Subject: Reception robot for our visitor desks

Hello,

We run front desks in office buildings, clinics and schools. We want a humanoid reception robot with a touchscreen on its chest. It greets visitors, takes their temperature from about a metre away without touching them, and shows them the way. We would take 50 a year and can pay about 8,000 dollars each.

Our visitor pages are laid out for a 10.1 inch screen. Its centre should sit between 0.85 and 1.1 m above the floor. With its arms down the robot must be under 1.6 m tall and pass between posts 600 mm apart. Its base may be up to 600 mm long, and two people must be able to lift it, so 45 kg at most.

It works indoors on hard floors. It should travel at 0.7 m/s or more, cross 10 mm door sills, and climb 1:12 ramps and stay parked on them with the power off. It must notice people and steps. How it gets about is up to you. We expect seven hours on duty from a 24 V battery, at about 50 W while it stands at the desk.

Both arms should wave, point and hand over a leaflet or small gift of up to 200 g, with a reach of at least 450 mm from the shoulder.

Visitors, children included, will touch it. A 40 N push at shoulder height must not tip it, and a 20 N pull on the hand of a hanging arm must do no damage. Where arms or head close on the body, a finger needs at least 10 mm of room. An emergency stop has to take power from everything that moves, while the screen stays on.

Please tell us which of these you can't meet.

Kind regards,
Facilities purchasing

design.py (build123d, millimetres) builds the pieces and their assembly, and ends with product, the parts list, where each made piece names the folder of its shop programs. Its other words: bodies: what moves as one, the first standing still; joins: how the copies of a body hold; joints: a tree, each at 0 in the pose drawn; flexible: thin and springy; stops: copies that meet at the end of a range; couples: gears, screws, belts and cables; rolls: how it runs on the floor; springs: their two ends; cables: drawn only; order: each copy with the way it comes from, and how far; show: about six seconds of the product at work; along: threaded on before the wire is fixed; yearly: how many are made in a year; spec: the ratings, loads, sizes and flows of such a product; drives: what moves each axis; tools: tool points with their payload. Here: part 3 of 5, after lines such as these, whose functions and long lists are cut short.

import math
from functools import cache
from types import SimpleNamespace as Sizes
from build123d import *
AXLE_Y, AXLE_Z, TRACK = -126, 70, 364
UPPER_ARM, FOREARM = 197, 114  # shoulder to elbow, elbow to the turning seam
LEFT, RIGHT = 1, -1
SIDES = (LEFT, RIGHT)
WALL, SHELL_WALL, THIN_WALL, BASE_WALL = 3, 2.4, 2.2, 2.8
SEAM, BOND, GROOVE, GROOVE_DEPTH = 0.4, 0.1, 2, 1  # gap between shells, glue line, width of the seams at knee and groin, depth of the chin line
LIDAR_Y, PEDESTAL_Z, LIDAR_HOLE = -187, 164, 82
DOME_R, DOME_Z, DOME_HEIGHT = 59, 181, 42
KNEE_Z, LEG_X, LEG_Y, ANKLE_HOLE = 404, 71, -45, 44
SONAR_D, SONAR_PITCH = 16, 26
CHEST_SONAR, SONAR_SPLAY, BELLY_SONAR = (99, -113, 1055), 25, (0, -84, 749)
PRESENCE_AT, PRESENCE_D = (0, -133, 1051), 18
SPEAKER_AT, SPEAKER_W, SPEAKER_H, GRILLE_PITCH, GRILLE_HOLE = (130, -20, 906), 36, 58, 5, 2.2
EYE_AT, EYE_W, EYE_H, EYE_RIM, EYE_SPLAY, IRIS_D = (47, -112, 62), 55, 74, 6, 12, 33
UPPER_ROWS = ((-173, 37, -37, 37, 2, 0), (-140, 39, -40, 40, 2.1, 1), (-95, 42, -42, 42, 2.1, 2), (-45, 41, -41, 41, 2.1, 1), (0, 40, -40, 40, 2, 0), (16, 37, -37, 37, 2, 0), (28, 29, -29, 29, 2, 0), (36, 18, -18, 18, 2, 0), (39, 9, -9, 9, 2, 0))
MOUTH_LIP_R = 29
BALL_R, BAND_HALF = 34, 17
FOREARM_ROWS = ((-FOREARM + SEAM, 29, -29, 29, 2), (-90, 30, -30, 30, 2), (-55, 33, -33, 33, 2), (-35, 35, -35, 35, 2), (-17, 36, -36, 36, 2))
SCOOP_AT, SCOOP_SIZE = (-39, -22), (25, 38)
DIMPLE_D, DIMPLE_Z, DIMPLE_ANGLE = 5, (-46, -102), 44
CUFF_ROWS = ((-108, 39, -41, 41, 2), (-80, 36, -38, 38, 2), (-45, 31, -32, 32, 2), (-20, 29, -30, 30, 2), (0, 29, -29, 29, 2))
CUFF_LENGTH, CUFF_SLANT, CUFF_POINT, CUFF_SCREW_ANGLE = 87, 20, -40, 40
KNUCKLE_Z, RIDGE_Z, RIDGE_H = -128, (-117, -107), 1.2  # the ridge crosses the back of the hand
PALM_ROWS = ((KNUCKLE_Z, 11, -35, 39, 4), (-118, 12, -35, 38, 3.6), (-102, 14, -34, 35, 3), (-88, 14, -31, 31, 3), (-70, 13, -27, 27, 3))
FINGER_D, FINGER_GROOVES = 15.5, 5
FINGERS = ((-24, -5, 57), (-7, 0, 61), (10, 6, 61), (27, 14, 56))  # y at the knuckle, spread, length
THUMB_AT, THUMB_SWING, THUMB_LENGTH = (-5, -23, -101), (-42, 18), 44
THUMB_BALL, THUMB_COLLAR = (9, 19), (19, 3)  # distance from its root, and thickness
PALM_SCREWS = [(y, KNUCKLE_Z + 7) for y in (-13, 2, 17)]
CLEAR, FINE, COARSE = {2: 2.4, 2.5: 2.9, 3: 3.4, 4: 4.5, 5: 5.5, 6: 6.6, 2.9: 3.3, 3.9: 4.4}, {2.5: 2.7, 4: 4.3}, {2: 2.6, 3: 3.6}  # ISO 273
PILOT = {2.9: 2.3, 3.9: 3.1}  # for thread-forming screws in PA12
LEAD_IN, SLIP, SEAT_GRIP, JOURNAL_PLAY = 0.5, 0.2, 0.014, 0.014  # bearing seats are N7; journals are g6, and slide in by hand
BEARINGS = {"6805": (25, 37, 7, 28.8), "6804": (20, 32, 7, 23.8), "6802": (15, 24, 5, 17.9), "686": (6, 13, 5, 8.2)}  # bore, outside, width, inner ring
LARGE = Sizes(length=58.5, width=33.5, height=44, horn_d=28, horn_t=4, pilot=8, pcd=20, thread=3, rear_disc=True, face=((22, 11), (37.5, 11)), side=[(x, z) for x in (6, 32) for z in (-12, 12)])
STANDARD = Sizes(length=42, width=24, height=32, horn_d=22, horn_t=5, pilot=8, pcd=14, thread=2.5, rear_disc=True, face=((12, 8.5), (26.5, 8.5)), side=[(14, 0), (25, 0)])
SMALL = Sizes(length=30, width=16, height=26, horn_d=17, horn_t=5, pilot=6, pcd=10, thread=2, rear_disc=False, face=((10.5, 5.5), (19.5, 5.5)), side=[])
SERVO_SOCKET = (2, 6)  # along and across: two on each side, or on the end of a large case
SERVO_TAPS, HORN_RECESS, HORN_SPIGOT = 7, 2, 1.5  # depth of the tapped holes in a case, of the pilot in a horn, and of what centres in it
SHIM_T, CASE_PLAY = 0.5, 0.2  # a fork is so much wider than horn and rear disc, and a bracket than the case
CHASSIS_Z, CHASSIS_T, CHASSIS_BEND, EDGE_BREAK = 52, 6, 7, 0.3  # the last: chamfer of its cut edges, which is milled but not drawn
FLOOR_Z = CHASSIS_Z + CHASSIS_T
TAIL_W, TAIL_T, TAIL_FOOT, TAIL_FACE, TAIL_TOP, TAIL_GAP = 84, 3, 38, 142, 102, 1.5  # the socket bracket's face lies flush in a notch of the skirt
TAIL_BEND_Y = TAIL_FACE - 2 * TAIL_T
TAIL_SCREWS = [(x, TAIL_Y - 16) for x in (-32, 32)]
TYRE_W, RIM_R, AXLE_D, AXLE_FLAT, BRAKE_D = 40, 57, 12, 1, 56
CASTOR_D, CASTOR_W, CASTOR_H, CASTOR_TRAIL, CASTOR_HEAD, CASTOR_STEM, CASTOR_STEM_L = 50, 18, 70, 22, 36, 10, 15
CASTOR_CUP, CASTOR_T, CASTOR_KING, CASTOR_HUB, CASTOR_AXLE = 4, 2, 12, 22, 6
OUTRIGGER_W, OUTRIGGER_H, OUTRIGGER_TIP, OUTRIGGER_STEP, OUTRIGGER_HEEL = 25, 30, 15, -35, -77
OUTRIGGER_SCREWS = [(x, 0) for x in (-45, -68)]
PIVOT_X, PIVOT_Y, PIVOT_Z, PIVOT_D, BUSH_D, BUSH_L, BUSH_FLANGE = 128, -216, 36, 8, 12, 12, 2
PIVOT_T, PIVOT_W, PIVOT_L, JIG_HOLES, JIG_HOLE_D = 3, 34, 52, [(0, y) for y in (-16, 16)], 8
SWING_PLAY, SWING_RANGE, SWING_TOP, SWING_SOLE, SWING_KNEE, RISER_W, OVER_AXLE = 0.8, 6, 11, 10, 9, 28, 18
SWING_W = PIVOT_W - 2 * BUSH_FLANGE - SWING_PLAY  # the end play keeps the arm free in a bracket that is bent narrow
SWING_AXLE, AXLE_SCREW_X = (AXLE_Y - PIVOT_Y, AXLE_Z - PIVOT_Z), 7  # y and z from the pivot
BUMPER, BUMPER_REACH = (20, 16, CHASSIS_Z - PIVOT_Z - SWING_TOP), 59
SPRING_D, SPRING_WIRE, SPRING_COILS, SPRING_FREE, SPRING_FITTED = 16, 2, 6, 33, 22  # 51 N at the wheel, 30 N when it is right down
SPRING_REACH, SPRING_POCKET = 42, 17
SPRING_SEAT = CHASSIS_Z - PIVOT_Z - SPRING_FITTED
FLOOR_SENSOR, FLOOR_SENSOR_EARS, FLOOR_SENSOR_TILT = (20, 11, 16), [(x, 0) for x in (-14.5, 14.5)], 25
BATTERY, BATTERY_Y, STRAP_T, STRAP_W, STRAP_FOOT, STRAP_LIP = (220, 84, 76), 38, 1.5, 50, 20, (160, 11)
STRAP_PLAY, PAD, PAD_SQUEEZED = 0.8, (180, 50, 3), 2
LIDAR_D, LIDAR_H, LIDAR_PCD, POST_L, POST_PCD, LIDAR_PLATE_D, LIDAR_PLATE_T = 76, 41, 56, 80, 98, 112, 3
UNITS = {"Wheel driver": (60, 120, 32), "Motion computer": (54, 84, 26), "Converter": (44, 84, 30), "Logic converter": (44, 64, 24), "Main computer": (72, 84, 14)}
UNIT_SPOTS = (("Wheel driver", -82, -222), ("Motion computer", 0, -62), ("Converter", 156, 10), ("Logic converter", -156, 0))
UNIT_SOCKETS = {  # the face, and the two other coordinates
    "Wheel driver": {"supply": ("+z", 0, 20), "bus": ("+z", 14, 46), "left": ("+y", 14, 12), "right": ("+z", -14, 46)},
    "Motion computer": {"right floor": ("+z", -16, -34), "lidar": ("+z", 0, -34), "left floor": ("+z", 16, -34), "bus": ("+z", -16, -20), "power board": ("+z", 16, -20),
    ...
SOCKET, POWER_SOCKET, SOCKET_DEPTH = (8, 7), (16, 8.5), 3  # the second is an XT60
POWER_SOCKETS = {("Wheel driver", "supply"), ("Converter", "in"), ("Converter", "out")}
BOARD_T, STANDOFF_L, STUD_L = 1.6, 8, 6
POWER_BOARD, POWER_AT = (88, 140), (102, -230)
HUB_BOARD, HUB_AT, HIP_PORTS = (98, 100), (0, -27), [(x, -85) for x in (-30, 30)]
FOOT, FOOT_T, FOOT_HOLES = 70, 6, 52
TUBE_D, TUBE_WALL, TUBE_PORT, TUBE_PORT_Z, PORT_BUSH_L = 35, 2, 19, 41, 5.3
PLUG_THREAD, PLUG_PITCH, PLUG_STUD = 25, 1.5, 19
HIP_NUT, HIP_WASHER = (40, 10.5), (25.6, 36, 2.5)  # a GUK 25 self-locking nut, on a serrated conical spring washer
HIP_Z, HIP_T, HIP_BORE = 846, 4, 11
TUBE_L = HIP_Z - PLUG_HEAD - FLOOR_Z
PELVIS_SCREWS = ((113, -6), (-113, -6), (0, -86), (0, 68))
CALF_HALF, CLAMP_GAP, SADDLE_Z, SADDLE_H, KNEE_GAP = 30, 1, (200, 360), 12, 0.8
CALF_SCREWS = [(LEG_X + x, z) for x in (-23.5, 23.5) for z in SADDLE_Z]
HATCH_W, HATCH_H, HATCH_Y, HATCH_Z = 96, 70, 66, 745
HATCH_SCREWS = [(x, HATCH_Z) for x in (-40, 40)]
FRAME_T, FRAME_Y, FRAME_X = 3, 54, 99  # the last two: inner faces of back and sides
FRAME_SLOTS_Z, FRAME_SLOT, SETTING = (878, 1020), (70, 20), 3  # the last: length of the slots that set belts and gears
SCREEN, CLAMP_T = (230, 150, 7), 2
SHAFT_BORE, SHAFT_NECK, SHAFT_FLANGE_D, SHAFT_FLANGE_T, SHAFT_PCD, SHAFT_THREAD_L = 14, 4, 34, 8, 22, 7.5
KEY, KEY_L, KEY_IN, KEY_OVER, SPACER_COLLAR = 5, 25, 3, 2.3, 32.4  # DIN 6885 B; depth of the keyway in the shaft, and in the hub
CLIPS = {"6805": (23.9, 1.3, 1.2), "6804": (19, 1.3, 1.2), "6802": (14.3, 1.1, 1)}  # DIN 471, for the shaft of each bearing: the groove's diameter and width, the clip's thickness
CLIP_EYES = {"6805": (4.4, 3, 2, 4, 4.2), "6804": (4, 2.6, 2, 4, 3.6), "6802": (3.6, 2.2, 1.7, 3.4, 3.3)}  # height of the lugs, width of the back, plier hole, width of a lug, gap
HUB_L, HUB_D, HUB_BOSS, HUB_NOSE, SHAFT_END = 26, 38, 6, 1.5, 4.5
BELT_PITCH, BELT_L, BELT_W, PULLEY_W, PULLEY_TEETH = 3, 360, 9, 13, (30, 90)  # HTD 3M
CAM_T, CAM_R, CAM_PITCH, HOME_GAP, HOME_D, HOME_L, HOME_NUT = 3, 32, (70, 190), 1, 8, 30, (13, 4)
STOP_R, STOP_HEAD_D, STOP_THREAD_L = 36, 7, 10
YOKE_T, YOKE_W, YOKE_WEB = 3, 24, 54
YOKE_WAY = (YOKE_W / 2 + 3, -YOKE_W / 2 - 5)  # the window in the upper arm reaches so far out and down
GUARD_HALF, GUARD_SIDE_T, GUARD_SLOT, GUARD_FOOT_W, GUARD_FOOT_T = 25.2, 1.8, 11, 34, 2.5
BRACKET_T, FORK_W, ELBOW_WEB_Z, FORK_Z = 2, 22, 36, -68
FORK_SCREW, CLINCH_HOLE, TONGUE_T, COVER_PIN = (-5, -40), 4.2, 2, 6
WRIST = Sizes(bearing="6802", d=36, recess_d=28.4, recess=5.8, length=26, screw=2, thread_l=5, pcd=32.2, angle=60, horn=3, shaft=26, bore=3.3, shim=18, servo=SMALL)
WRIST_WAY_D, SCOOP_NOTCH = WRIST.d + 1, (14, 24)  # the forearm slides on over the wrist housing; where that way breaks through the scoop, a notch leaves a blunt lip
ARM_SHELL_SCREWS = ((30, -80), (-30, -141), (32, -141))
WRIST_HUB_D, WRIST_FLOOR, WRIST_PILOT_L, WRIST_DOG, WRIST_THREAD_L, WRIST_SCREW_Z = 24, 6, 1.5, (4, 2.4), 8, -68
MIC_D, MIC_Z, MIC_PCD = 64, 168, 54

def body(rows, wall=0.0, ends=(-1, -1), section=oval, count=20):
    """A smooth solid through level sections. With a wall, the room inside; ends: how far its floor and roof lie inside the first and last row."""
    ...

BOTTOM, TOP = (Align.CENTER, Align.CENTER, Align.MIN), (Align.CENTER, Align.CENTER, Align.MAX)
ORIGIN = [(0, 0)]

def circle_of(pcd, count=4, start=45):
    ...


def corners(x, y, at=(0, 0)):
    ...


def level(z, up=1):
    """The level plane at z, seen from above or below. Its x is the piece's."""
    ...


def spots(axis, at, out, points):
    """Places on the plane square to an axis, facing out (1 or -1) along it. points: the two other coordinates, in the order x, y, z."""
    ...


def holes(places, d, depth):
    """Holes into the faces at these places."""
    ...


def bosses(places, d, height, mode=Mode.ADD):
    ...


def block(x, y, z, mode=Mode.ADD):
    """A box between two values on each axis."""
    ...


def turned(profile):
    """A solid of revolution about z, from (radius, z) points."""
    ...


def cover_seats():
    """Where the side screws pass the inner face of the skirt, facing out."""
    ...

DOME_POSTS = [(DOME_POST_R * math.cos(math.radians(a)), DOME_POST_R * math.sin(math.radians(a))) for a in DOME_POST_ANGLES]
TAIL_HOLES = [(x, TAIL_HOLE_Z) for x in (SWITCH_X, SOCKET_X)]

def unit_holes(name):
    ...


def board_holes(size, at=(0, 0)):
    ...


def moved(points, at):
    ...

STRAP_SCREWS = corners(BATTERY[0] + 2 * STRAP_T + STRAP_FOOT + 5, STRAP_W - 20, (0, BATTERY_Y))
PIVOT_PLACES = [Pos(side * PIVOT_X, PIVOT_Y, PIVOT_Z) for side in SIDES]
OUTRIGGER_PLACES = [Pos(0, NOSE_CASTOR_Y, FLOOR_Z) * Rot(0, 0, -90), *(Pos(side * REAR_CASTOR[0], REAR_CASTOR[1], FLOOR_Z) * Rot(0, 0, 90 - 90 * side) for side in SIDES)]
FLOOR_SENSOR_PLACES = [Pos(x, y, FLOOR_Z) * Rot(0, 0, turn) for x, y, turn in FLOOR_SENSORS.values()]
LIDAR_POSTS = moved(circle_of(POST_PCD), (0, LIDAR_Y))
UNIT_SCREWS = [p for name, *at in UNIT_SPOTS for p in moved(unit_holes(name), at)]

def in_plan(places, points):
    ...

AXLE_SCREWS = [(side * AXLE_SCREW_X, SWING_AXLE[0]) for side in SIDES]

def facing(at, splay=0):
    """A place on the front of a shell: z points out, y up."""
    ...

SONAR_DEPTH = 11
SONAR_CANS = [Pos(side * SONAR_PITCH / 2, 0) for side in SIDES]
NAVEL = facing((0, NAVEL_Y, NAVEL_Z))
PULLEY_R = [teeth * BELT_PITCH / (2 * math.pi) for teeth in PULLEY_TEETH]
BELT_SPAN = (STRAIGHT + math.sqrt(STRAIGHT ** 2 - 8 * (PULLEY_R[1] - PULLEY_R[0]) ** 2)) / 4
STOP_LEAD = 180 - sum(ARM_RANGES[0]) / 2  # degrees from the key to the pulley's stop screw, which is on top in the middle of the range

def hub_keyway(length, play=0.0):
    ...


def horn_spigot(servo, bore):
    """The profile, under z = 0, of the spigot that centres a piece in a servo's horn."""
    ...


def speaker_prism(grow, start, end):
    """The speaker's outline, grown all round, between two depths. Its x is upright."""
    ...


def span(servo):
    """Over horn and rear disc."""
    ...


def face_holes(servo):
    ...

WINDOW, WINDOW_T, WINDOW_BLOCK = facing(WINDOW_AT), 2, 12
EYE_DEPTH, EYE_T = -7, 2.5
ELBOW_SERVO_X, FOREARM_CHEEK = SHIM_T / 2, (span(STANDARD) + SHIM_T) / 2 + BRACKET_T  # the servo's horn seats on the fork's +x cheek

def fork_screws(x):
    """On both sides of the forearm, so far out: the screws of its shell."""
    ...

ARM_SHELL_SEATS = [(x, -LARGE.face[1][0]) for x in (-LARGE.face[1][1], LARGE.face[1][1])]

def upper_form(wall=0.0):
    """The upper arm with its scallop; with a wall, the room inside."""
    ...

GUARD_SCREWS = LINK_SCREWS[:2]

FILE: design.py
def make_shoulder_guard():
    """Turns with the upper arm and fills its window between the yoke's cheeks. No finger enters the slot of the leads. Its foot is screwed to the roll servo"""
    end, sill, case, inner = YOKE_WAY[0] - SEAM, YOKE_WAY[1] + SEAM, LARGE.width / 2, GUARD_HALF - GUARD_SIDE_T
    roof, foot = case + SHIM_T, (-GUARD_FOOT_W / 2, GUARD_FOOT_W / 2)
    with BuildPart() as room:
        add(upper_form(THIN_WALL))
        block((-60, end - THIN_WALL), (-inner, inner), (sill - 1, 60), Mode.INTERSECT)
        block((-LARGE.horn_d / 2 - 1, 30), (-30, 30), (sill - 1, roof))
    with BuildPart() as guard:
        add(upper_form())
        block((-60, end), (-GUARD_HALF, GUARD_HALF), (sill, 60), Mode.INTERSECT)
        add(room.part, mode=Mode.SUBTRACT)
        block((-60, SHAFT_BORE / 2 + 1), (-GUARD_SLOT / 2, GUARD_SLOT / 2), (-SHAFT_BORE / 2 - 1, 60), Mode.SUBTRACT)
        block((end - THIN_WALL, case + GUARD_FOOT_T), foot, (roof, roof + GUARD_FOOT_T))
        block((case, case + GUARD_FOOT_T), foot, (GUARD_SCREWS[0][1] - 5, roof))
        holes(spots("x", case + GUARD_FOOT_T, 1, GUARD_SCREWS), CLEAR[3], GUARD_FOOT_T)
    return guard.part


def upper_arm_half(half, rear):
    """The half on that side of y = 0. The rear one is screwed to the roll servo, and holds the front one."""
    joints, seats = spots("y", 0, half, ARM_SHELL_SCREWS), spots("y", half * LARGE.height / 2, half, ARM_SHELL_SEATS)
    with BuildPart() as room:
        add(upper_form(THIN_WALL))
        for x, z in ARM_SHELL_SCREWS:
            block((x - math.copysign(4.5, x), 2 * x), (-1 * half, half * (40 if rear else 12)), (z - 4.5, z + 4.5), Mode.SUBTRACT)
        if rear:
            bosses(seats, 10, 30, Mode.SUBTRACT)
    with BuildPart() as shell:
        add(upper_form())
        fillet(shell.edges().sort_by(Axis.Z)[0], 1.5)
        add(room.part, mode=Mode.SUBTRACT)
        block((-60, 60), (0, -half * 60), (-200, 60), Mode.SUBTRACT)
        reach = span(LARGE) / 2 + YOKE_T + 2
        block((-60, YOKE_WAY[0]), (-reach, reach), (YOKE_WAY[1], 60), Mode.SUBTRACT)
        bosses([Pos(0, 0, UPPER_ROWS[0][0] - 1)], 2 * MOUTH_LIP_R, 5, Mode.SUBTRACT)
        if rear:
            bosses(joints, CLEAR[2.9], 5, Mode.SUBTRACT)
            bosses(seats, CLEAR[3], 5, Mode.SUBTRACT)
            bosses([place * Pos(0, 0, WALL) for place in joints + seats], 6.5, 50, Mode.SUBTRACT)
        else:
            bosses(joints, PILOT[2.9], 10, Mode.SUBTRACT)
    return shell.part


def make_upper_arm_rear_left():
    return upper_arm_half(1, True)


def make_upper_arm_front_left():
    return upper_arm_half(-1, False)


def make_upper_arm_rear_right():
    return upper_arm_half(-1, True)


def make_upper_arm_front_right():
    return upper_arm_half(1, False)


def ball_shell():
    with BuildPart() as ball:
        Sphere(BALL_R, rotation=(0, 90, 0))
        Sphere(BALL_R - THIN_WALL, rotation=(0, 90, 0), mode=Mode.SUBTRACT)
    return ball.part


BAND_SEAT, BAND_PORT_Y = (STANDARD.width + CASE_PLAY) / 2 + BRACKET_T, 22


def make_elbow_band():
    """The white middle of the elbow; two lugs share the upper screws of the elbow servo."""
    z = STANDARD.side[1][0]
    with BuildPart() as band:
        add(ball_shell())
        for side in SIDES:
            block((-5, 5), (side * BAND_SEAT, side * (BAND_SEAT + 2)), (z - 4, z + 4.5))
        block((-BAND_HALF, BAND_HALF), (-50, 50), (-50, 50), Mode.INTERSECT)
        block((-50, 50), (-BAND_SEAT, BAND_SEAT), (0, 50), Mode.SUBTRACT)
        for side in SIDES:
            block((side * 6, side * 13), (0, BAND_PORT_Y + 5), (12, 50), Mode.SUBTRACT)  # cable ways
            bosses(spots("y", side * BAND_SEAT, side, [(ELBOW_SERVO_X, z)]), CLEAR[2.5], 3, Mode.SUBTRACT)
            bosses(spots("y", side * (BAND_SEAT + 2), side, [(ELBOW_SERVO_X, z)]), 5.2, 20, Mode.SUBTRACT)
    return band.part


def make_elbow_cover():
    """The red side of the elbow, on +x. Its post has a pin in the fork's cheek, and the forearm's screw clamps its tongue."""
    cheek = FOREARM_CHEEK
    with BuildPart() as cover:
        add(ball_shell())
        block((BAND_HALF + SEAM, 50), (-50, 50), (-50, 50), Mode.INTERSECT)
        block((0, cheek + 0.5), (-FORK_W / 2 - 4, FORK_W / 2 + 4), (-50, 0), Mode.SUBTRACT)
        block((cheek, cheek + TONGUE_T), (-FORK_W / 2, FORK_W / 2), (FORK_SCREW[1] - 6, -9))
        block((cheek, cheek + 5), (-6, 6), (-17, -9))
        bosses(spots("x", cheek, 1, ORIGIN), 8, BALL_R - cheek - 1.5)
        bosses(spots("x", cheek, -1, ORIGIN), COVER_PIN - 2 * SLIP, BRACKET_T - 0.5)
        holes(fork_screws(cheek + TONGUE_T)[:1], CLEAR[3], TONGUE_T)
    return cover.part


def make_forearm():
    cheek = FOREARM_CHEEK
    seats = fork_screws(cheek + TONGUE_T)

    def scoop(grow):
        with BuildPart() as cutter:
            with BuildSketch(Plane.YZ):
                with Locations(SCOOP_AT):
                    Ellipse(SCOOP_SIZE[0] + grow, SCOOP_SIZE[1] + grow)
            extrude(amount=50, both=True)
        return cutter.part

    with BuildPart() as room:
        add(body(FOREARM_ROWS, THIN_WALL, count=8))
        add(scoop(THIN_WALL), mode=Mode.SUBTRACT)
        bosses(seats, 10, 20, Mode.SUBTRACT)
        for x, y in corners(2, 2):  # ribs along the edges of the fork's cheeks
            block((x * (cheek - BRACKET_T), x * 40), (y * (FORK_W / 2 + 0.3), y * (FORK_W / 2 + 3)), (FORK_Z + 4, FORK_SCREW[1] + 8), Mode.SUBTRACT)
        bosses([Pos(0, 0, -FOREARM - 1)], WRIST_WAY_D, FOREARM)
    with BuildPart() as shell:
        add(body(FOREARM_ROWS, count=8))
        add(room.part, mode=Mode.SUBTRACT)
        add(scoop(0), mode=Mode.SUBTRACT)
        with BuildSketch(Plane.XZ):
            with Locations((0, SCOOP_AT[1])):
                Ellipse(*SCOOP_NOTCH)
        extrude(amount=-SCOOP_AT[0], mode=Mode.SUBTRACT)
        Sphere(BALL_R + 1, mode=Mode.SUBTRACT)
        bosses(seats, CLEAR[3], 7, Mode.SUBTRACT)
        bosses([seat * Pos(0, 0, 4) for seat in seats], 6.2, 20, Mode.SUBTRACT)
        for z in DIMPLE_Z:
            for side in SIDES:
                ray = Axis((0, 0, z), Vector(0, 1).rotate(Axis.Z, side * DIMPLE_ANGLE))
                skin = max((at for at, _ in body(FOREARM_ROWS, count=8).find_intersection_points(ray)), key=lambda at: at.Y)
                bosses([Plane(skin, z_dir=ray.direction).offset(-GROOVE_DEPTH).location], DIMPLE_D, 5, Mode.SUBTRACT)
    return shell.part


WRIST_HUB_Z = FOREARM + FORK_Z - WRIST.horn - WRIST.shaft
WRIST_PIN_D = 24


def cuff_end(inset=0.0):
    """All that lies beyond the slanted end of the cuff."""
    with BuildPart() as beyond:
        with Locations(Pos(0, 0, -CUFF_LENGTH) * Rot(0, 0, CUFF_POINT) * Rot(0, CUFF_SLANT, 0) * Pos(0, 0, inset)):
            Box(200, 200, 90, align=TOP)
    return beyond.part


WRIST_SCREWS = {side: Rot(0, 0, -side * CUFF_SCREW_ANGLE) * spots("y", WRIST_PIN_D / 2 + 4, 1, [(0, WRIST_SCREW_Z)])[0] for side in SIDES}


@cache
def make_cuff_left():
    """Its hub centres on the wrist shaft, is driven by the heads of that shaft's four screws, and is held by one in the middle."""
    spigot, top = FOREARM_ROWS[0][1] - THIN_WALL - SEAM, WRIST_HUB_Z + WRIST_PILOT_L
    with BuildPart() as room:
        add(body(CUFF_ROWS, THIN_WALL, (-1, THIN_WALL), count=9))
        add(cuff_end(WALL), mode=Mode.SUBTRACT)
        holes([Pos(0, 0, WRIST_SCREW_Z + 8)], WRIST_PIN_D + 8, 50)
        bosses([WRIST_SCREWS[LEFT] * Pos(0, 0, -2)], 11, 40, Mode.SUBTRACT)
    with BuildPart() as cuff:
        add(body(CUFF_ROWS, count=9))
        add(cuff_end(), mode=Mode.SUBTRACT)
        fillet(cuff.faces().filter_by(GeomType.PLANE).sort_by(Axis.Z)[0].edges(), 4)
        add(room.part, mode=Mode.SUBTRACT)
        add(turned([(0, 0), (spigot, 0), (spigot, 4), (spigot - 2, 4), (spigot - 2, 1), (WRIST_HUB_D / 2, 1), (WRIST_HUB_D / 2, top), (0, top)]))
        holes([Pos(0, 0, top)], BEARINGS[WRIST.bearing][3] - SLIP, WRIST_PILOT_L)
        holes([Pos(0, 0, WRIST_HUB_Z - WRIST_FLOOR)], WRIST_HUB_D - 2 * WALL, WRIST_HUB_Z)
        holes(spots("z", WRIST_HUB_Z, 1, circle_of(SMALL.pcd)), *WRIST_DOG)
        holes([Pos(0, 0, WRIST_HUB_Z)], FINE[4], WRIST_FLOOR)
        holes([Pos(0, 0, WRIST_SCREW_Z + 9)], WRIST_PIN_D + 2 * SLIP, 60)
        holes([WRIST_SCREWS[LEFT]], CLEAR[2.9], 6)
        bosses([WRIST_SCREWS[LEFT]], 6.5, 40, Mode.SUBTRACT)
    return cuff.part


def finger(length, grooves):
    """Along z, with a round tip and grooves across its middle."""
    r = FINGER_D / 2
    with BuildPart() as part:
        with BuildSketch(Plane.XZ):
            with Locations((0, length / 2 - r)):
                SlotOverall(length + 2 * r, FINGER_D, rotation=90)
            with Locations(*[(r + 0.9, length - 16 - 7 * k) for k in range(grooves)]):
                Circle(1.5, mode=Mode.SUBTRACT)
            split(bisect_by=Plane.YZ)
        revolve(axis=Axis.Z)
    return part.part


FINGER_ROOT = ((-4, 4), (-26, 30), (KNUCKLE_Z, KNUCKLE_Z + 13))


@cache
def make_palm_left():
    """The palm faces -x, the thumb -y."""
    with BuildPart() as ridge:
        add(body(PALM_ROWS, -RIDGE_H, count=8))
        block((5, 20), (-50, 50), RIDGE_Z, Mode.INTERSECT)
    with BuildPart() as palm:
        add(body(PALM_ROWS, count=8))
        fillet(palm.edges().sort_by(Axis.Z)[0], 2)
        add(ridge.part)
        add(cuff_end(), mode=Mode.INTERSECT)
        bosses([Pos(0, 0, -CUFF_LENGTH - 8)], WRIST_PIN_D, WRIST_SCREW_Z + CUFF_LENGTH + 15)
        thumb = Pos(*THUMB_AT) * Rot(180 + THUMB_SWING[0], 0, 0) * Rot(0, -THUMB_SWING[1], 0)
        add(thumb * Pos(0, 0, 6) * finger(THUMB_LENGTH, 2))
        with Locations(thumb * Pos(0, 0, THUMB_BALL[0])):
            Sphere(THUMB_BALL[1] / 2)
        with Locations(thumb * Pos(0, 0, THUMB_COLLAR[0])):
            Torus(FINGER_D / 2, THUMB_COLLAR[1] / 2)
        block(*[(low - SLIP, high + SLIP) for low, high in FINGER_ROOT], Mode.SUBTRACT)
        holes([WRIST_SCREWS[LEFT]], PILOT[2.9], 16)
        holes(spots("x", -4, 1, PALM_SCREWS), CLEAR[2.9], 4)
        holes(spots("x", -7, 1, PALM_SCREWS), 6, 10)
    return palm.part


@cache
def make_fingers_left():
    with BuildPart() as fingers:
        for y, spread, length in FINGERS:
            add(Pos(0, y, KNUCKLE_Z) * Rot(180 + spread, 0, 0) * finger(length, FINGER_GROOVES))
        split(bisect_by=level(KNUCKLE_Z), keep=Keep.BOTTOM)
        block(FINGER_ROOT[0], FINGER_ROOT[1], (KNUCKLE_Z - 2, FINGER_ROOT[2][1]))
        holes(spots("x", -4, -1, PALM_SCREWS), PILOT[2.9], 8)
    return fingers.part


def make_cuff_right():
    return mirror(make_cuff_left(), Plane.YZ)


def make_palm_right():
    return mirror(make_palm_left(), Plane.YZ)


def make_fingers_right():
    return mirror(make_fingers_left(), Plane.YZ)


# ---------------------------------------------------------------- bought parts

HEADS = {"ISO4762": {2: (3.8, 2), 2.5: (4.5, 2.5), 4: (7, 4), 5: (8.5, 5), 6: (10, 6)},
         "ISO7380": {2.5: (4.7, 1.4), 3: (5.7, 1.65), 4: (7.6, 2.2), 5: (9.5, 2.75), 6: (10.5, 3.3)},
         "TAPPING": {2.9: (5.5, 2.4), 3.9: (7.5, 3.1)}}


def socket(z, across, depth):
    with BuildSketch(level(z)) as key:
        RegularPolygon(across / 2, 6, major_radius=False)
    extrude(key.sketch, amount=-depth, mode=Mode.SUBTRACT)


def make_screw(name):
    standard, size = name.split()
    d, length = map(float, size.lstrip("M").split("x"))
    across, high = HEADS.get(standard, {}).get(d, (0, 0))
    crown = across / 2 * (0.95 if standard == "ISO4762" else 0.55)
    head = [(across / 2, 0), (across / 2, high * (0.9 if standard == "ISO4762" else 0.3)), (crown, high)] if high else []
    with BuildPart() as screw:
        add(turned([(0, -length), (0.4 * d, -length), (d / 2, 0.1 * d - length), (d / 2, 0), *head, (0, high)]))
        socket(high, d / 2, 0.6 * high or d / 2)
    return screw.part


def make_shoulder_screw(length):
    """ISO 7379, 8 mm with an M6 thread; its head bears on z = 0."""
    with BuildPart() as screw:
        add(turned([(0, -length - 11), (3, -length - 11), (3, -length), (3.98, -length), (3.98, 0), (6.5, 0), (6.5, 5.5), (0, 5.5)]))
        socket(5.5, 4, 3)
    return screw.part


def make_nut(d, across, high):
    with BuildPart() as nut:
        with BuildSketch():
            RegularPolygon(across / 2, 6, major_radius=False)
            Circle(d / 2, mode=Mode.SUBTRACT)
        extrude(amount=high)
    return nut.part


def make_lock_nut():
    with BuildPart() as nut:
        add(make_nut(6, 10, 5.2))
        add(turned([(3, 5), (4.7, 5), (4, 7), (3, 7)]))
    return nut.part


def make_hip_nut():
    """GUK 25: four slots for a hook spanner, and a nylon ring in its crown that grips the thread."""
    across, high = HIP_NUT
    bore, r, body_high = PLUG_THREAD / 2, across / 2, high - 3
    with BuildPart() as nut:
        add(turned([(bore, 0), (r - 2, 0), (r, 1.5), (r, body_high), (r - 3, body_high), (r - 3, high - 1), (r - 4, high), (bore, high)]))
        with PolarLocations(r, 4, 45):
            Box(5, 5, body_high, align=BOTTOM, mode=Mode.SUBTRACT)
    return nut.part

def make_key():
    with BuildPart() as key:
        Box(KEY_L, KEY, KEY, align=BOTTOM)
        chamfer(key.edges(), 0.3)
    return key.part


def make_ring(bore, outside, high):
    return turned([(bore / 2, 0), (outside / 2, 0), (outside / 2, high), (bore / 2, high)])


def make_inner_ring(name):
    bore, _, width, ring = BEARINGS[name]
    return make_ring(bore, ring, width)


def make_outer_ring(name):
    _, outside, width, ring = BEARINGS[name]
    return make_ring(ring + 0.5, outside, width)


def make_circlip(name):
    """As it sits in its groove; it thins toward its lugs."""
    (groove, _, t), (lug, back, hole, wide, gap) = CLIPS[name], CLIP_EYES[name]
    r, across, hanging = groove / 2, (gap + wide) / 2, (Align.CENTER, Align.MAX)
    with BuildPart() as clip:
        with BuildSketch() as flat:
            with Locations((0, 0.2 * back)):
                Circle(r + 0.8 * back)
            with Locations(*[(side * across, -0.6 * r) for side in SIDES]):
                Rectangle(wide, r + lug, align=hanging)
            Circle(r + lug, mode=Mode.INTERSECT)
            Circle(r, mode=Mode.SUBTRACT)
            Rectangle(gap, r + 2 * lug, align=hanging, mode=Mode.SUBTRACT)
            fillet(flat.vertices(), 0.15 * back)
            with Locations(*[(side * across, -math.sqrt((r + lug - hole) ** 2 - across ** 2)) for side in SIDES]):
                Circle(hole / 2, mode=Mode.SUBTRACT)
        extrude(amount=t)
    return clip.part


def make_bush():
    """Its flange stands on z = 0."""
    bore = PIVOT_D / 2 + 0.02
    return turned([(bore, -BUSH_L), (BUSH_D / 2, -BUSH_L), (BUSH_D / 2, 0), (8, 0), (8, BUSH_FLANGE), (bore, BUSH_FLANGE)])


def make_cable_bush(hole, t):
    """Snaps into a hole in a sheet whose face is z = 0."""
    r, bore, barb = hole / 2 - 0.05, hole / 2 - 0.55, -t - 0.1
    with BuildPart() as bush:
        add(turned([(bore, 1), (r + 0.65, 1), (r + 0.65, 0), (r, 0), (r, barb), (r + 0.4, barb), (r - 0.1, barb - 2), (bore, barb - 2)]))
        for x, y in ((hole, 1), (1, hole)):
            block((-x, x), (-y, y), (barb - 2, 0), Mode.SUBTRACT)
    return bush.part


def make_edge_trim():
    """A nylon strip that lines a cable slot in the torso frame, whose face is z = 0."""
    with BuildPart() as trim:
        for inset, z, depth, mode in ((-0.65, 1, 1, Mode.ADD), (0.05, 0, FRAME_T + 0.1, Mode.ADD), (-0.35, -FRAME_T - 0.1, 1, Mode.ADD), (0.6, 1, FRAME_T + 3, Mode.SUBTRACT)):
            with BuildSketch(level(z)):
                SlotOverall(*(size - 2 * inset for size in FRAME_SLOT))
            extrude(amount=-depth, mode=mode)
        block((-0.5, 0.5), (0, FRAME_SLOT[1]), (-10, 2), Mode.SUBTRACT)
    return trim.part


def make_clinch_nut():
    return turned([(1.5, -0.9), (CLINCH_HOLE / 2, -0.9), (CLINCH_HOLE / 2, 0), (3.15, 0), (3.15, 1.5), (1.5, 1.5)])


def make_standoff(d, length):
    with BuildPart() as standoff:
        with BuildSketch():
            RegularPolygon({3: 5.5, 4: 7}[d] / 2, 6, major_radius=False)
        extrude(amount=length)
        Cylinder(d / 2, STUD_L, align=TOP)
        holes([Pos(0, 0, length)], d, d + 3)
    return standoff.part


def servo_taps(servo):
    """The tapped holes of a case: on both faces, and on both sides."""
    faces = [p for side in SIDES for p in spots("z", side * servo.height / 2, side, face_holes(servo))]
    return faces + [p for side in SIDES for p in spots("y", side * servo.width / 2, side, servo.side)]


def horn_taps(servo):
    return [p for side in SIDES[:1 + servo.rear_disc] for p in spots("z", side * span(servo) / 2, side, circle_of(servo.pcd))]


def servo_socket(servo, side, across):
    along, z = SERVO_SOCKET[0], across * SERVO_SOCKET[1]
    return (spots("x", servo.length - servo.width / 2, 1, [(0, z)]) if servo is LARGE else spots("y", side * servo.width / 2, side, [(along, z)]))[0]


def make_servo_case(servo):
    with BuildPart() as case:
        with BuildSketch():
            with Locations(((servo.length - servo.width) / 2, 0)):
                RectangleRounded(servo.length, servo.width, 1.5)
            Circle(3.05, mode=Mode.SUBTRACT)
        extrude(amount=servo.height / 2, both=True)
        holes(servo_taps(servo), servo.thread, SERVO_TAPS)
        with Locations(*[servo_socket(servo, side, across) for side in SIDES for across in SIDES]):
            Box(*((8, 5) if servo is LARGE else (5, 8)), 3, align=TOP, mode=Mode.SUBTRACT)
    return case.part


def make_servo_output(servo):
    with BuildPart() as output:
        Cylinder(3, servo.height + 2)
        for side in SIDES[:1 + servo.rear_disc]:
            bosses(spots("z", side * (servo.height / 2 + 0.3), side, ORIGIN), servo.horn_d, servo.horn_t - 0.3)
        holes(horn_taps(servo), servo.thread, servo.horn_t - 0.3)
        holes([Pos(0, 0, span(servo) / 2)], servo.pilot, HORN_RECESS)
    return output.part


PITCH_LINE, BELT_T = 0.38, 1.4
PULLEY_SCREW_Z = HUB_L - HUB_BOSS - PULLEY_W - 3.5
PULLEY_STOPS = {side: Rot(0, 0, -side * STOP_LEAD) * Pos(STOP_R, 0, HUB_L - HUB_BOSS) for side in SIDES}  # each shoulder uses one


def make_shoulder_pulley():
    """Without flanges, so that it slides into the belt."""
    d, _, _, ring = BEARINGS["6805"]
    bore, r, boss, rim, c = d / 2 + 0.01, PULLEY_R[1] - PITCH_LINE, ring / 2 - 0.2, HUB_L - HUB_BOSS - PULLEY_W, LEAD_IN
    with BuildPart() as pulley:
        add(turned([(bore, 0), (HUB_D / 2, 0), (HUB_D / 2, rim), (r, rim), (r, rim + PULLEY_W - 1), (r - 1, rim + PULLEY_W), (HUB_D / 2, rim + PULLEY_W),
                    (HUB_D / 2, HUB_L - HUB_NOSE), (boss, HUB_L - HUB_NOSE), (boss, HUB_L), (bore + c, HUB_L), (bore, HUB_L - c)]))
        holes(spots("z", HUB_L, 1, circle_of(60, 6, 30)), 16, HUB_L)
        hub_keyway(HUB_L)
        holes(spots("x", HUB_D / 2, 1, [(0, PULLEY_SCREW_Z)]), 4, HUB_D / 2)
        holes(PULLEY_STOPS.values(), 4, STOP_THREAD_L)
    return pulley.part


SERVO_PULLEY_SEAT = 2 + (PULLEY_W - BEARINGS["686"][2]) / 2


def make_servo_pulley():
    """Stands on the horn, and has a seat for the bearing of the pulley pin."""
    r, flange_r, seat, top = PULLEY_R[0] - PITCH_LINE, PULLEY_R[0] + 2, (BEARINGS["686"][1] - SEAT_GRIP) / 2, 2 + PULLEY_W
    with BuildPart() as pulley:
        add(turned([*horn_spigot(LARGE, 4), (LARGE.horn_d / 2, 0), (LARGE.horn_d / 2, 2), (flange_r, 2), (flange_r, 3.5), (r, 3.5), (r, top - 1.5), (flange_r, top - 1.5), (flange_r, top),
                    (seat, top), (seat, SERVO_PULLEY_SEAT), (seat - 1, SERVO_PULLEY_SEAT), (seat - 1, 4), (2, 4)]))
        holes(spots("z", top, 1, circle_of(LARGE.pcd)), CLEAR[3], top)
        holes(spots("z", top, 1, circle_of(LARGE.pcd)), 6, 2)
    return pulley.part


def make_belt():
    """Round the shoulder pulley at the origin and the servo's on +x."""
    lean = math.asin((PULLEY_R[1] - PULLEY_R[0]) / BELT_SPAN)
    with BuildPart() as belt:
        for grow, mode in ((BELT_T, Mode.ADD), (0.01, Mode.SUBTRACT)):
            small, large = (r - PITCH_LINE + grow for r in PULLEY_R)
            touch = [[(x + r * math.sin(lean), side * r * math.cos(lean)) for side in SIDES] for x, r in ((0, large), (BELT_SPAN, small))]
            with BuildSketch():
                with BuildLine():
                    ThreePointArc(touch[0][0], (-large, 0), touch[0][1])
                    ThreePointArc(touch[1][0], (BELT_SPAN + small, 0), touch[1][1])
                    for a, b in zip(*touch):
                        Line(a, b)
                make_face()
            extrude(amount=BELT_W / 2, both=True, mode=mode)
    return belt.part


AXLE_SHOULDER = PIVOT_X + SWING_W / 2 - TRACK / 2
AXLE_END = AXLE_SHOULDER - SWING_W - 9
STATOR_R, STATOR_W = 48, 24


def make_hub_axle():
    """The wheel's middle is z = 0, its outer side +z."""
    r = AXLE_D / 2
    with BuildPart() as axle:
        add(turned([(0, AXLE_END), (r, AXLE_END), (r, AXLE_SHOULDER), (9, AXLE_SHOULDER), (9, AXLE_SHOULDER + 2), (r, AXLE_SHOULDER + 2),
                    (r, -STATOR_W / 2), (STATOR_R, -STATOR_W / 2), (STATOR_R, STATOR_W / 2), (r, STATOR_W / 2), (r, 16), (0, 16)]))
        block((-r, r), (r - AXLE_FLAT, r), (AXLE_SHOULDER - SWING_W + 3, AXLE_SHOULDER - 3), Mode.SUBTRACT)
    return axle.part


def make_hub_brake():
    """On the axle, against the rotor's inner face: springs put it on, its coil lifts it."""
    return turned([(AXLE_D / 2, AXLE_SHOULDER + 2), (BRAKE_D / 2 - 1, AXLE_SHOULDER + 2), (BRAKE_D / 2, AXLE_SHOULDER + 3), (BRAKE_D / 2, 1.7 - TYRE_W / 2), (AXLE_D / 2, 1.7 - TYRE_W / 2)])


def make_hub_rotor():
    w, bore, gap = TYRE_W / 2, AXLE_D / 2 + 0.05, STATOR_W / 2 + 1
    return turned([(bore, 2 - w), (RIM_R, 2 - w), (RIM_R, w + 3), (RIM_R - 7, w + 7), (RIM_R - 10, w + 7), (RIM_R - 10, w + 3), (0, w + 3), (0, 16.3), (bore, 16.3),
                   (bore, gap), (STATOR_R + 0.5, gap), (STATOR_R + 0.5, -gap), (bore, -gap)])


def make_hub_cap():
    z = TYRE_W / 2 + 3
    with BuildPart() as cap:
        bosses([Pos(0, 0, z)], 2 * (RIM_R - 10), 3)
        with BuildSketch(level(z + 3)) as star:
            Polygon(*[p for pair in zip(circle_of(88, 5, 90), circle_of(38, 5, 126)) for p in pair], align=None)
            fillet(star.vertices(), 4)
            Circle(9, mode=Mode.SUBTRACT)
        extrude(amount=1.5)
    return cap.part


def make_tyre():
    with BuildPart() as tyre:
        add(make_ring(2 * RIM_R, 2 * AXLE_Z, TYRE_W).moved(Pos(0, 0, -TYRE_W / 2)))
        fillet(tyre.edges().filter_by(GeomType.CIRCLE).group_by(SortBy.RADIUS)[-1], 12)
    return tyre.part


CASTOR_WHEEL = Location((CASTOR_TRAIL, 0, CASTOR_D / 2 - CASTOR_H), (90, 0, 0))


def make_castor_head():
    """Seats on z = 0, with its stem above and its king pin below."""
    with BuildPart() as head:
        Cylinder(CASTOR_HEAD / 2, CASTOR_CUP, align=TOP)
        fillet(head.edges().sort_by(Axis.Z)[-1], CASTOR_CUP * 0.5)
        Cylinder(CASTOR_KING / 2, CASTOR_CUP + CASTOR_T + 2.4, align=TOP)
        with Locations((0, 0, -CASTOR_CUP - CASTOR_T - 0.4)):
            Cylinder(CASTOR_KING / 2 + 2.5, 2, align=TOP)  # the king pin's riveted end, under the fork
        Cylinder(CASTOR_STEM / 2, CASTOR_STEM_L, align=BOTTOM)
        chamfer(head.edges().sort_by(Axis.Z)[-1], 1)
    return head.part


def make_castor_fork():
    top = -CASTOR_CUP - 0.2
    with BuildPart() as part:
        with BuildSketch(Plane.XY.offset(top)):
            Circle(CASTOR_HEAD / 2)
            Rectangle(CASTOR_HEAD * 0.7, CASTOR_HUB + 2 * CASTOR_T)
        extrude(amount=-CASTOR_T)
        for side in SIDES:  # the legs trail back to the axle
            with BuildSketch(Plane.XZ.offset(side * (CASTOR_HUB + CASTOR_T) / 2)):
                with Locations((0, top - CASTOR_T / 2)):
                    Rectangle(CASTOR_HEAD * 0.7, CASTOR_T)
                with Locations((CASTOR_TRAIL, CASTOR_D / 2 - CASTOR_H)):
                    Circle(CASTOR_AXLE * 1.3)
                make_hull()
            extrude(amount=CASTOR_T / 2, both=True)
        with Locations(CASTOR_WHEEL):
            Cylinder(CASTOR_AXLE / 2, CASTOR_HUB + 2 * CASTOR_T)
            Cylinder(CASTOR_AXLE * 0.85, CASTOR_HUB + 2 * CASTOR_T + CASTOR_AXLE * 0.8)  # axle heads
            Cylinder(CASTOR_AXLE * 0.85, CASTOR_HUB, mode=Mode.SUBTRACT)
            Cylinder(CASTOR_AXLE / 2, CASTOR_HUB)
        Cylinder(CASTOR_KING / 2 + 0.1, 2 * (CASTOR_CUP + CASTOR_T + 0.2), mode=Mode.SUBTRACT)
    return part.part


def make_castor_wheel():
    with BuildPart() as wheel:
        with Locations(CASTOR_WHEEL):
            Cylinder(CASTOR_D / 2, CASTOR_W)
            fillet(wheel.edges().filter_by(GeomType.CIRCLE), CASTOR_W * 0.2)
            Cylinder(CASTOR_D * 0.37, CASTOR_W, mode=Mode.SUBTRACT)
            Cylinder(CASTOR_D * 0.37, CASTOR_W * 0.5)  # the wheel's web, set in from the tread
            Cylinder(CASTOR_AXLE * 1.15, CASTOR_HUB - 0.4)
            Cylinder(CASTOR_AXLE / 2 + 0.1, CASTOR_HUB, mode=Mode.SUBTRACT)
    return wheel.part


def make_floor_sensor():
    """Its ears lie on z = 0. Its head hangs through the chassis, and looks down and along -y."""
    width, depth, drop = FLOOR_SENSOR
    chin = (drop - CHASSIS_T) * math.tan(math.radians(FLOOR_SENSOR_TILT))
    with BuildPart() as sensor:
        with BuildSketch(Plane.YZ):
            Polygon((-depth / 2, 6), (-depth / 2, -CHASSIS_T), (chin - depth / 2, -drop), (depth / 2, -drop), (depth / 2, 6), align=None)
        extrude(amount=width / 2, both=True)
        Box(width + 16, depth + 2, 2, align=BOTTOM)
        holes(spots("z", 2, 1, FLOOR_SENSOR_EARS), CLEAR[3], 2)
        with Locations((0, 0, 6)):
            Box(*SOCKET, SOCKET_DEPTH, align=TOP, mode=Mode.SUBTRACT)
    return sensor.part


def make_home_switch():
    """Its sensing face is z = 0."""
    return turned([(0, 0), (HOME_D / 2, 0), (HOME_D / 2, HOME_L), (0, HOME_L)])


def make_battery():
    with BuildPart() as pack:
        Box(*BATTERY, align=BOTTOM)
        fillet(pack.edges(), 3)
    return pack.part


def make_pad(size):
    with BuildPart() as pad:
        Box(*size, align=TOP)
    return pad.part


def unit_socket(name, socket):
    (sign, axis), *across = UNIT_SOCKETS[name][socket]
    out, size = int(sign + "1"), UNITS[name]["xyz".index(axis)]
    return spots(axis, size if axis == "z" else out * size / 2, out, [across])[0]


def make_unit(name):
    """An electronic unit in a finned case with two ears and its keyed sockets."""
    width, length, height = UNITS[name]
    with BuildPart() as unit:
        Box(width, length + 20, 2, align=BOTTOM)
        Box(width, length, height, align=BOTTOM)
        with Locations((0, 0, height)), GridLocations(7, 1, int(width / 7) - 1, 1):
            Box(3.5, length, 4, align=TOP, mode=Mode.SUBTRACT)
        for socket in UNIT_SOCKETS[name]:
            wide, high = POWER_SOCKET if (name, socket) in POWER_SOCKETS else SOCKET
            with Locations(unit_socket(name, socket)):
                Box(wide + 3, high + 4, SOCKET_DEPTH + 2, align=TOP)
                Box(wide, high, SOCKET_DEPTH, align=TOP, mode=Mode.SUBTRACT)
                with Locations((wide / 2, 0)):
                    Box(1.5, 2, SOCKET_DEPTH, align=TOP, mode=Mode.SUBTRACT)
        holes(spots("z", 2, 1, unit_holes(name)), CLEAR[3], 2)
    return unit.part


def make_lidar():
    with BuildPart() as lidar:
        add(turned([(0, 0), (LIDAR_D / 2, 0), (LIDAR_D / 2, 18), (LIDAR_D / 2 - 1, 19), (LIDAR_D / 2 - 1, LIDAR_H - 3), (LIDAR_D / 2 - 4, LIDAR_H), (0, LIDAR_H)]))
        holes(spots("z", 0, -1, circle_of(LIDAR_PCD)), 3, 7)
    return lidar.part


def make_panel_part(d, length, head_d, head_h):
    """A switch in a threaded barrel; its flange lies on z = 0."""
    return turned([(0, -length), (d / 2, -length), (d / 2, 0), (head_d / 2, 0), (head_d / 2, head_h - 1), (head_d / 2 - 1, head_h), (d / 2 - 2, head_h), (d / 2 - 2, head_h - 0.6), (0, head_h - 0.6)])


def make_charging_socket():
    """GX16: its flange lies behind the panel, at z = 0."""
    with BuildPart() as shell:
        add(turned([(0, -12), (5, -12), (5, -7.5), (8, -7.5), (8, -2.5), (9.5, -2.5), (9.5, 0), (8, 0), (8, 11.5), (6.6, 11.5), (6.6, 2), (0, 2)]))
        bosses(spots("z", 2, 1, circle_of(7.6, 3, 90)), 2, 7)
    return shell.part


def make_stop_button():
    with BuildPart() as button:
        add(turned([(0, -36), (11, -36), (11, 0), (14.5, 0), (14.5, 9), (9, 9), (9, 16), (20, 16), (20, 26), (0, 26)]))
        fillet(button.edges().sort_by(Axis.Z)[-1], 7)
    return button.part


def make_sonar():
    with BuildPart() as sonar:
        with Locations((0, 0, -SONAR_DEPTH)):
            Box(SONAR_PITCH + 19, 20, BOARD_T, align=TOP)
        bosses([can * Pos(0, 0, -SONAR_DEPTH) for can in SONAR_CANS], SONAR_D, SONAR_DEPTH)
        holes(SONAR_CANS, SONAR_D - 3, 1.5)
        bosses([can * Pos(0, 0, -2) for can in SONAR_CANS], 5, 1.5)
    return sonar.part


def make_presence_sensor():
    r = PRESENCE_D / 2
    with BuildPart() as sensor:
        add(turned([(0, -SONAR_DEPTH - 3), (r + 3, -SONAR_DEPTH - 3), (r + 3, -SONAR_DEPTH), (r, -SONAR_DEPTH), (r, 1.5), (r - 1, 2.5), (r - 2.5, 2.5), (r - 3.5, 0), (0, 0)]))
        with Locations((0, 0, -1.5)):  # the lens, in its bezel
            Sphere(r - 3.5)
    return sensor.part


def make_speaker():
    with BuildPart() as speaker:
        add(speaker_prism(0, -3, 0))
        add(speaker_prism(-2, -1.5, 0), mode=Mode.SUBTRACT)
        add(turned([(0, -14), (11, -14), (11, -7), (SPEAKER_W / 2 - 1, -3), (0, -3)]))
    return speaker.part


def make_touchscreen():
    with BuildPart() as screen:
        Box(*SCREEN, align=TOP)
        block((-60, 60), (-35, 35), (-SCREEN[2] - 9, -1))
    return screen.part


def make_eyelet_sensor(d, board):
    """Camera or thermometer: a barrel on a small board."""
    with BuildPart() as sensor:
        Cylinder(d / 2, WINDOW_BLOCK, align=TOP)
        holes([Pos()], d - 4, 1)
        with Locations((0, 0, -WINDOW_BLOCK)):
            Box(*board, BOARD_T, align=TOP)
    return sensor.part


def make_iris():
    r = IRIS_D / 2
    return turned([(0, -EYE_T - 2), (r + 2, -EYE_T - 2), (r + 2, -EYE_T), (r, -EYE_T), (r, 3), (0, 3)])


def make_microphones():
    with BuildPart() as array:
        Cylinder(MIC_D / 2, BOARD_T, align=TOP)
        bosses(spots("z", 0, 1, circle_of(44, 6, 0)), 6, 3)
        holes(spots("z", 0, 1, circle_of(MIC_PCD, 3, 90)), 3.2, BOARD_T)
    return array.part


# ---------------------------------------------------------------- where each copy sits, in the order of assembly

PLACES, BODIES, JOINS, JOINTS = {}, {"frame": []}, [], []
UP, DOWN, FRONT, BACK = (0, 0, 1), (0, 0, -1), (0, -1, 0), (0, 1, 0)
HAND = {LEFT: "left", RIGHT: "right"}
FLIP = Rot(180, 0, 0)


def point(frame, at=(0, 0, 0)):
    return [round(v, 3) for v in (frame * Pos(*at)).position]


def way(frame, direction=UP):
    return [round(v, 6) for v in (frame * Pos(*direction)).position - frame.position]


def copy(piece, link, *places):
    """Enters copies of a piece on a link, and gives their names."""
    first = len(PLACES.setdefault(piece, []))
    PLACES[piece] += places
    names = [f"{piece}-{first + k + 1}" for k in range(len(places))]
    BODIES.setdefault(link, []).extend(names)
    return names


def put(names, come=UP, travel=60):
    return {"put": names, "from": list(come), "travel": travel}


def lead(names, frame, *moves):
    """A step of several straight moves, from the place outward."""
    return {"put": names, "path": [way(frame, move) for move in moves]}


def group(name, steps, come, travel):
    return [{"group": name, "steps": steps}, put(["@" + name], come, travel)]


def screw_name(size):
    standard, thread = size.split()
    return {"ISO4762": "Cap screw ", "ISO7380": "Button screw ", "ISO4026": "Set screw ", "TAPPING": "Tapping screw "}[standard] + thread


SCREWS = {}


def drive(size, link, places, frame=Pos(), name=None):
    """Screws at these places, one step for each direction."""
    if not name:
        name = screw_name(size)
        SCREWS[name] = size
    steps = {}
    for place in places:
        steps.setdefault(tuple(round(v, 4) for v in way(frame * place)), []).extend(copy(name, link, frame * place))
    return [put(names, come, float(size.split("x")[1]) + 3) for come, names in steps.items()]


def join(names, other, how):
    JOINS.extend([name, other[0], how] for name in names)
    return names


def hinge(name, on, moves, frame, axis, limits=None, pose=0):
    JOINTS.append({"name": name, "type": "hinge", "on": on, "moves": moves, "at": point(frame), "axis": way(frame, axis), **({"range": [v - pose for v in limits]} if limits else {})})


DRIVES, STOPS, SPRINGS, COUPLES, WHEELS = [], [], [], [], []


def servo(size, joint, case_link, case, output_link, output, rated, peak, speed):
    names = copy(f"{size} servo case", case_link, case) + copy(f"{size} servo output", output_link, output)
    DRIVES.append({"joint": joint, "by": names, "rated": rated, "peak": peak, "speed": speed, "brake": False})
    return names


def bearing(size, housing, fixed_link, turning_link, place):
    return join(copy(f"Bearing {size} outer ring", fixed_link, place), housing, "press") + copy(f"Bearing {size} inner ring", turning_link, place)


def board_on_standoffs(piece, place, points):
    return [put(copy("Standoff M3", "frame", *[place * Pos(*p) for p in points]), way(place), 20),
            put(copy(piece, "frame", place * Pos(0, 0, STANDOFF_L)), way(place), 40),
            *drive("ISO7380 M3x6", "frame", spots("z", STANDOFF_L + (2 if piece in UNITS else BOARD_T), 1, points), place)]


def bushed_sheet(piece, bush, link, place, t, points, come, travel=60):
    """A sheet that has cable bushes snapped into it before it goes on."""
    sheet = copy(piece, link, place)
    bushes = join(copy(f"{bush} cable bush", link, *[place * Pos(*p, t) for p in points]), sheet, "snap")
    return group(sheet[0] + " with bush", [put(sheet), put(bushes, way(place), 15)], come, travel)


def panel_part(piece, d, place, wall, room=30):
    return [put(copy(piece, "frame", place), way(place), 50), put(copy(f"Panel nut M{d}", "frame", place * Pos(0, 0, -wall) * FLIP), way(place, DOWN), room)]


def fit_castor(k, at, link):
    name, place = f"castor {k}", Pos(*at, CASTOR_H) * Rot(0, 0, 90)
    axle, wheel = place * CASTOR_WHEEL, copy("Castor wheel", name + " wheel", place)
    hinge(name + " swivel", link, name + " fork", place, UP)
    hinge(name + " roll", name + " fork", name + " wheel", axle, UP)
    WHEELS.append([name + " roll", *wheel])
    return put(copy("Castor head", link, place) + copy("Castor fork", name + " fork", place) + wheel, DOWN, 40)


def fit_outrigger(k, place):
    return [put(copy("Outrigger", "frame", place)), *drive("ISO4762 M6x35", "frame", spots("z", OUTRIGGER_H, 1, OUTRIGGER_SCREWS), place), fit_castor(k, point(place)[:2], "frame")]


def fit_wheel(side, pivot, chassis):
    """Swing arm, hub motor and spring are put together on the bench, and offered up to the chassis."""
    wheel, arm, joint, cheek = f"{HAND[side]} wheel", f"{HAND[side]} swing arm", f"{HAND[side]} springing", PIVOT_W / 2 + PIVOT_T
    hub, seat = Plane((side * TRACK / 2, AXLE_Y, AXLE_Z), (0, side, 0), (side, 0, 0)).location, pivot * Pos(0, SPRING_REACH, SPRING_SEAT)
    bracket = join(copy("Pivot bracket", "frame", pivot * Pos(0, 0, CHASSIS_Z - PIVOT_Z) * FLIP), chassis, "weld")  # MIG, along both bends
    lever, spring = copy("Swing arm", arm, pivot), copy("Wheel spring", arm, seat)
    bumper = join(copy("Bump stop", arm, pivot * Pos(0, BUMPER_REACH, CHASSIS_Z - PIVOT_Z)), lever, "glue")
    motor = [name for link, pieces in ((arm, ("Hub motor brake", "Hub motor axle")), (wheel, ("Hub motor rotor", "Hub motor cap", "Tyre"))) for piece in pieces for name in copy(piece, link, hub)]
    hinge(joint, "frame", arm, pivot, (-1, 0, 0), (0, SWING_RANGE))  # the wheel drops only as far as the castors lift the chassis
    hinge(wheel, arm, wheel, hub, (0, 0, side))
    STOPS.extend({"joint": joint, "at": at, "between": pair} for at, pair in ((0, bumper + chassis), (SWING_RANGE, lever + bracket)))
    SPRINGS.append({"copy": spring[0], "from": [arm, point(seat)], "to": ["frame", point(seat, (0, 0, SPRING_FITTED))]})
    DRIVES.append({"joint": wheel, "by": motor[1:3], "rated": 4, "peak": 12, "speed": 655, "brake": True})
    WHEELS.append([wheel, motor[-1]])
    bushes = [put(join(copy("Pivot bush", arm, place), lever, "press"), way(place), 20) for s in SIDES for place in [pivot * spots("x", s * SWING_W / 2, s, ORIGIN)[0]]]
    steps = [put(lever), *bushes, put(bumper, UP, 60), put(motor, (side, 0, 0), 60), put(copy("Axle nut M12", arm, hub * Pos(0, 0, AXLE_SHOULDER - SWING_W) * FLIP), (-side, 0, 0), 20),
             *drive("ISO4026 M6x10", arm, spots("z", SWING_AXLE[1] + AXLE_D / 2 - AXLE_FLAT + 10, 1, AXLE_SCREWS), pivot), put(spring, UP, 70)]
    return put(bracket, DOWN, 30), [*group(wheel + " unit", steps, DOWN, 120),
                                    put(copy("Pivot screw", "frame", pivot * spots("x", side * cheek, side, ORIGIN)[0]), (side, 0, 0), 60),
                                    put(copy("Lock nut M6", "frame", pivot * spots("x", -side * cheek, -side, ORIGIN)[0]), (-side, 0, 0), 20)]


def fit_leg_post(side):
    at = Pos(side * LEG_X, LEG_Y, FLOOR_Z)
    tube = copy("Leg tube", "frame", at)
    foot, plug = join(copy("Leg foot", "frame", at), tube, "weld"), join(copy("Leg plug", "frame", at * Pos(0, 0, TUBE_L)), tube, "weld")  # MIG, in a jig that sets the length; the upper seam is ground flush
    ports = [at * spots("x", s * TUBE_D / 2, s, [(0, TUBE_PORT_Z)])[0] * Rot(0, 0, 45) for s in SIDES]
    bushes = [put(join(copy("Leg cable bush", "frame", port), tube, "snap"), way(port), 15) for port in ports]
    return [*group(f"{HAND[side]} leg post", [put(foot), put(tube), put(plug), *bushes], UP, 100), *drive("ISO4762 M6x12", "frame", spots("z", FOOT_T, 1, corners(FOOT_HOLES, FOOT_HOLES)), at)]


LIDAR_Z = FLOOR_Z + POST_L + LIDAR_PLATE_T


def fit_base():
    chassis, cover = copy("Chassis", "frame", Pos(0, 0, CHASSIS_Z)), copy("Base cover", "frame", Pos())
    switch, charge = spots("y", TAIL_FACE, 1, TAIL_HOLES)
    lidar = Pos(0, LIDAR_Y, LIDAR_Z)
    brackets, wheels = zip(*[fit_wheel(side, pivot, chassis) for side, pivot in zip(SIDES, PIVOT_PLACES)])
    strap, strap_z = copy("Battery strap", "frame", Pos(0, BATTERY_Y, FLOOR_Z + BATTERY[2] + PAD_SQUEEZED + STRAP_T) * FLIP), FLOOR_Z + BATTERY[2] + PAD_SQUEEZED
    return [put(chassis), *brackets, *(step for k, place in enumerate(OUTRIGGER_PLACES, 1) for step in fit_outrigger(k, place)),
            *(step for side, wheel in zip(SIDES, wheels) for step in wheel + fit_leg_post(side)),
            put(copy("Floor sensor", "frame", *FLOOR_SENSOR_PLACES), UP, 30), *drive("ISO7380 M3x6", "frame", spots("z", FLOOR_Z + 2, 1, in_plan(FLOOR_SENSOR_PLACES, FLOOR_SENSOR_EARS))),
            put(copy("Socket bracket", "frame", Pos(0, TAIL_BEND_Y, FLOOR_Z))), *drive("ISO7380 M5x8", "frame", spots("z", FLOOR_Z + TAIL_T, 1, TAIL_SCREWS)),
            *panel_part("Main switch", 22, switch, TAIL_T),
            put(copy("Charging socket", "frame", charge * Pos(0, 0, -TAIL_T)), FRONT, 30), put(copy("Panel nut M16", "frame", charge), BACK, 20),
            put(copy("Battery", "frame", Pos(0, BATTERY_Y, FLOOR_Z)), UP, 100),
            *group("strap", [put(strap), put(join(copy("Battery pad", "frame", Pos(0, BATTERY_Y, strap_z)), strap, "glue"), DOWN, 90)], UP, 100),
            *drive("ISO7380 M4x6", "frame", spots("z", FLOOR_Z + STRAP_T, 1, STRAP_SCREWS)),
            put([name for piece, x, y in UNIT_SPOTS for name in copy(piece, "frame", Pos(x, y, FLOOR_Z))], UP, 100),
            *drive("ISO7380 M3x6", "frame", spots("z", FLOOR_Z + 2, 1, UNIT_SCREWS)),
            *board_on_standoffs("Power board", Pos(*POWER_AT, FLOOR_Z), board_holes(POWER_BOARD)),
            put(copy("Lidar post", "frame", *spots("z", FLOOR_Z, 1, LIDAR_POSTS))),
            *group("lidar", [put(copy("Lidar plate", "frame", lidar * Pos(0, 0, -LIDAR_PLATE_T))), put(copy("Lidar", "frame", lidar)),
                             *drive("ISO7380 M3x8", "frame", spots("z", -LIDAR_PLATE_T, -1, circle_of(LIDAR_PCD)), lidar)], UP, 60),
            *drive("ISO7380 M4x8", "frame", spots("z", LIDAR_Z, 1, LIDAR_POSTS)),
            *group("cover", [put(cover), *(put(join(copy(f"Nose panel {HAND[side]}", "frame", Pos()), cover, "glue"), (0, -0.8, 0.6)) for side in SIDES),
                             put(copy("Lidar dome", "frame", Pos(0, LIDAR_Y, DOME_Z))),
                             *drive("TAPPING 3.9x16", "frame", spots("z", PEDESTAL_Z - BASE_WALL, -1, moved(DOME_POSTS, (0, LIDAR_Y))))], UP, 820),
            *drive("ISO7380 M4x8", "frame", [seat.offset(BASE_WALL).location for seat in cover_seats()], name="Skirt screw")]


def fit_shin(side):
    tube = [f"Leg tube-{SIDES.index(side) + 1}"]
    shin, calf = (join(copy(f"{piece} {HAND[side]}", "frame", Pos()), tube, "clamp") for piece in ("Shin", "Calf"))
    return [lead(shin, Pos(), (0, -20, 0), (side * 11, -38, 0), (side * 120, 0, 0)), put(calf, BACK),
            *drive("TAPPING 2.9x13", "frame", spots("y", LEG_Y + CLAMP_GAP / 2 + 4, 1, [(side * x, z) for x, z in CALF_SCREWS]))]


def fit_legs():
    """The shins go on first: thighs and pelvis, glued on the bench, rest on them until the hip plate's screws draw them up."""
    pelvis, deck, studs = copy("Pelvis", "frame", Pos()), HIP_Z + HIP_T, [(side * LEG_X, LEG_Y) for side in SIDES]
    thighs = [put(join(copy(f"Thigh {HAND[side]}", "frame", Pos()), pelvis, "glue"), DOWN, 40) for side in SIDES]
    return [*fit_shin(LEFT), *fit_shin(RIGHT),
            *group("pelvis", [put(pelvis), put(join(copy("Ultrasonic pair", "frame", facing(BELLY_SONAR)), pelvis, "glue"), BACK, 200),
                              *panel_part("Wake button", 12, NAVEL, WALL), *thighs], UP, 480),
            *bushed_sheet("Hip plate", "Hip", "frame", Pos(0, 0, HIP_Z), HIP_T, HIP_PORTS, UP),
            put(copy("Hip washer", "frame", *spots("z", deck, 1, studs)), UP, 20), put(copy("Hip nut", "frame", *spots("z", deck + HIP_WASHER[2], 1, studs)), UP, 20),  # 60 N m, which presses the washers flat
            *drive("TAPPING 3.9x13", "frame", spots("z", deck, 1, PELVIS_SCREWS)),
            *board_on_standoffs("Hub board", Pos(*HUB_AT, deck), board_holes(HUB_BOARD)),
            put(copy("Pelvis hatch", "frame", Pos()), BACK), *drive("TAPPING 2.9x9.5", "frame", spots("y", HATCH_Y + WALL, 1, HATCH_SCREWS))]
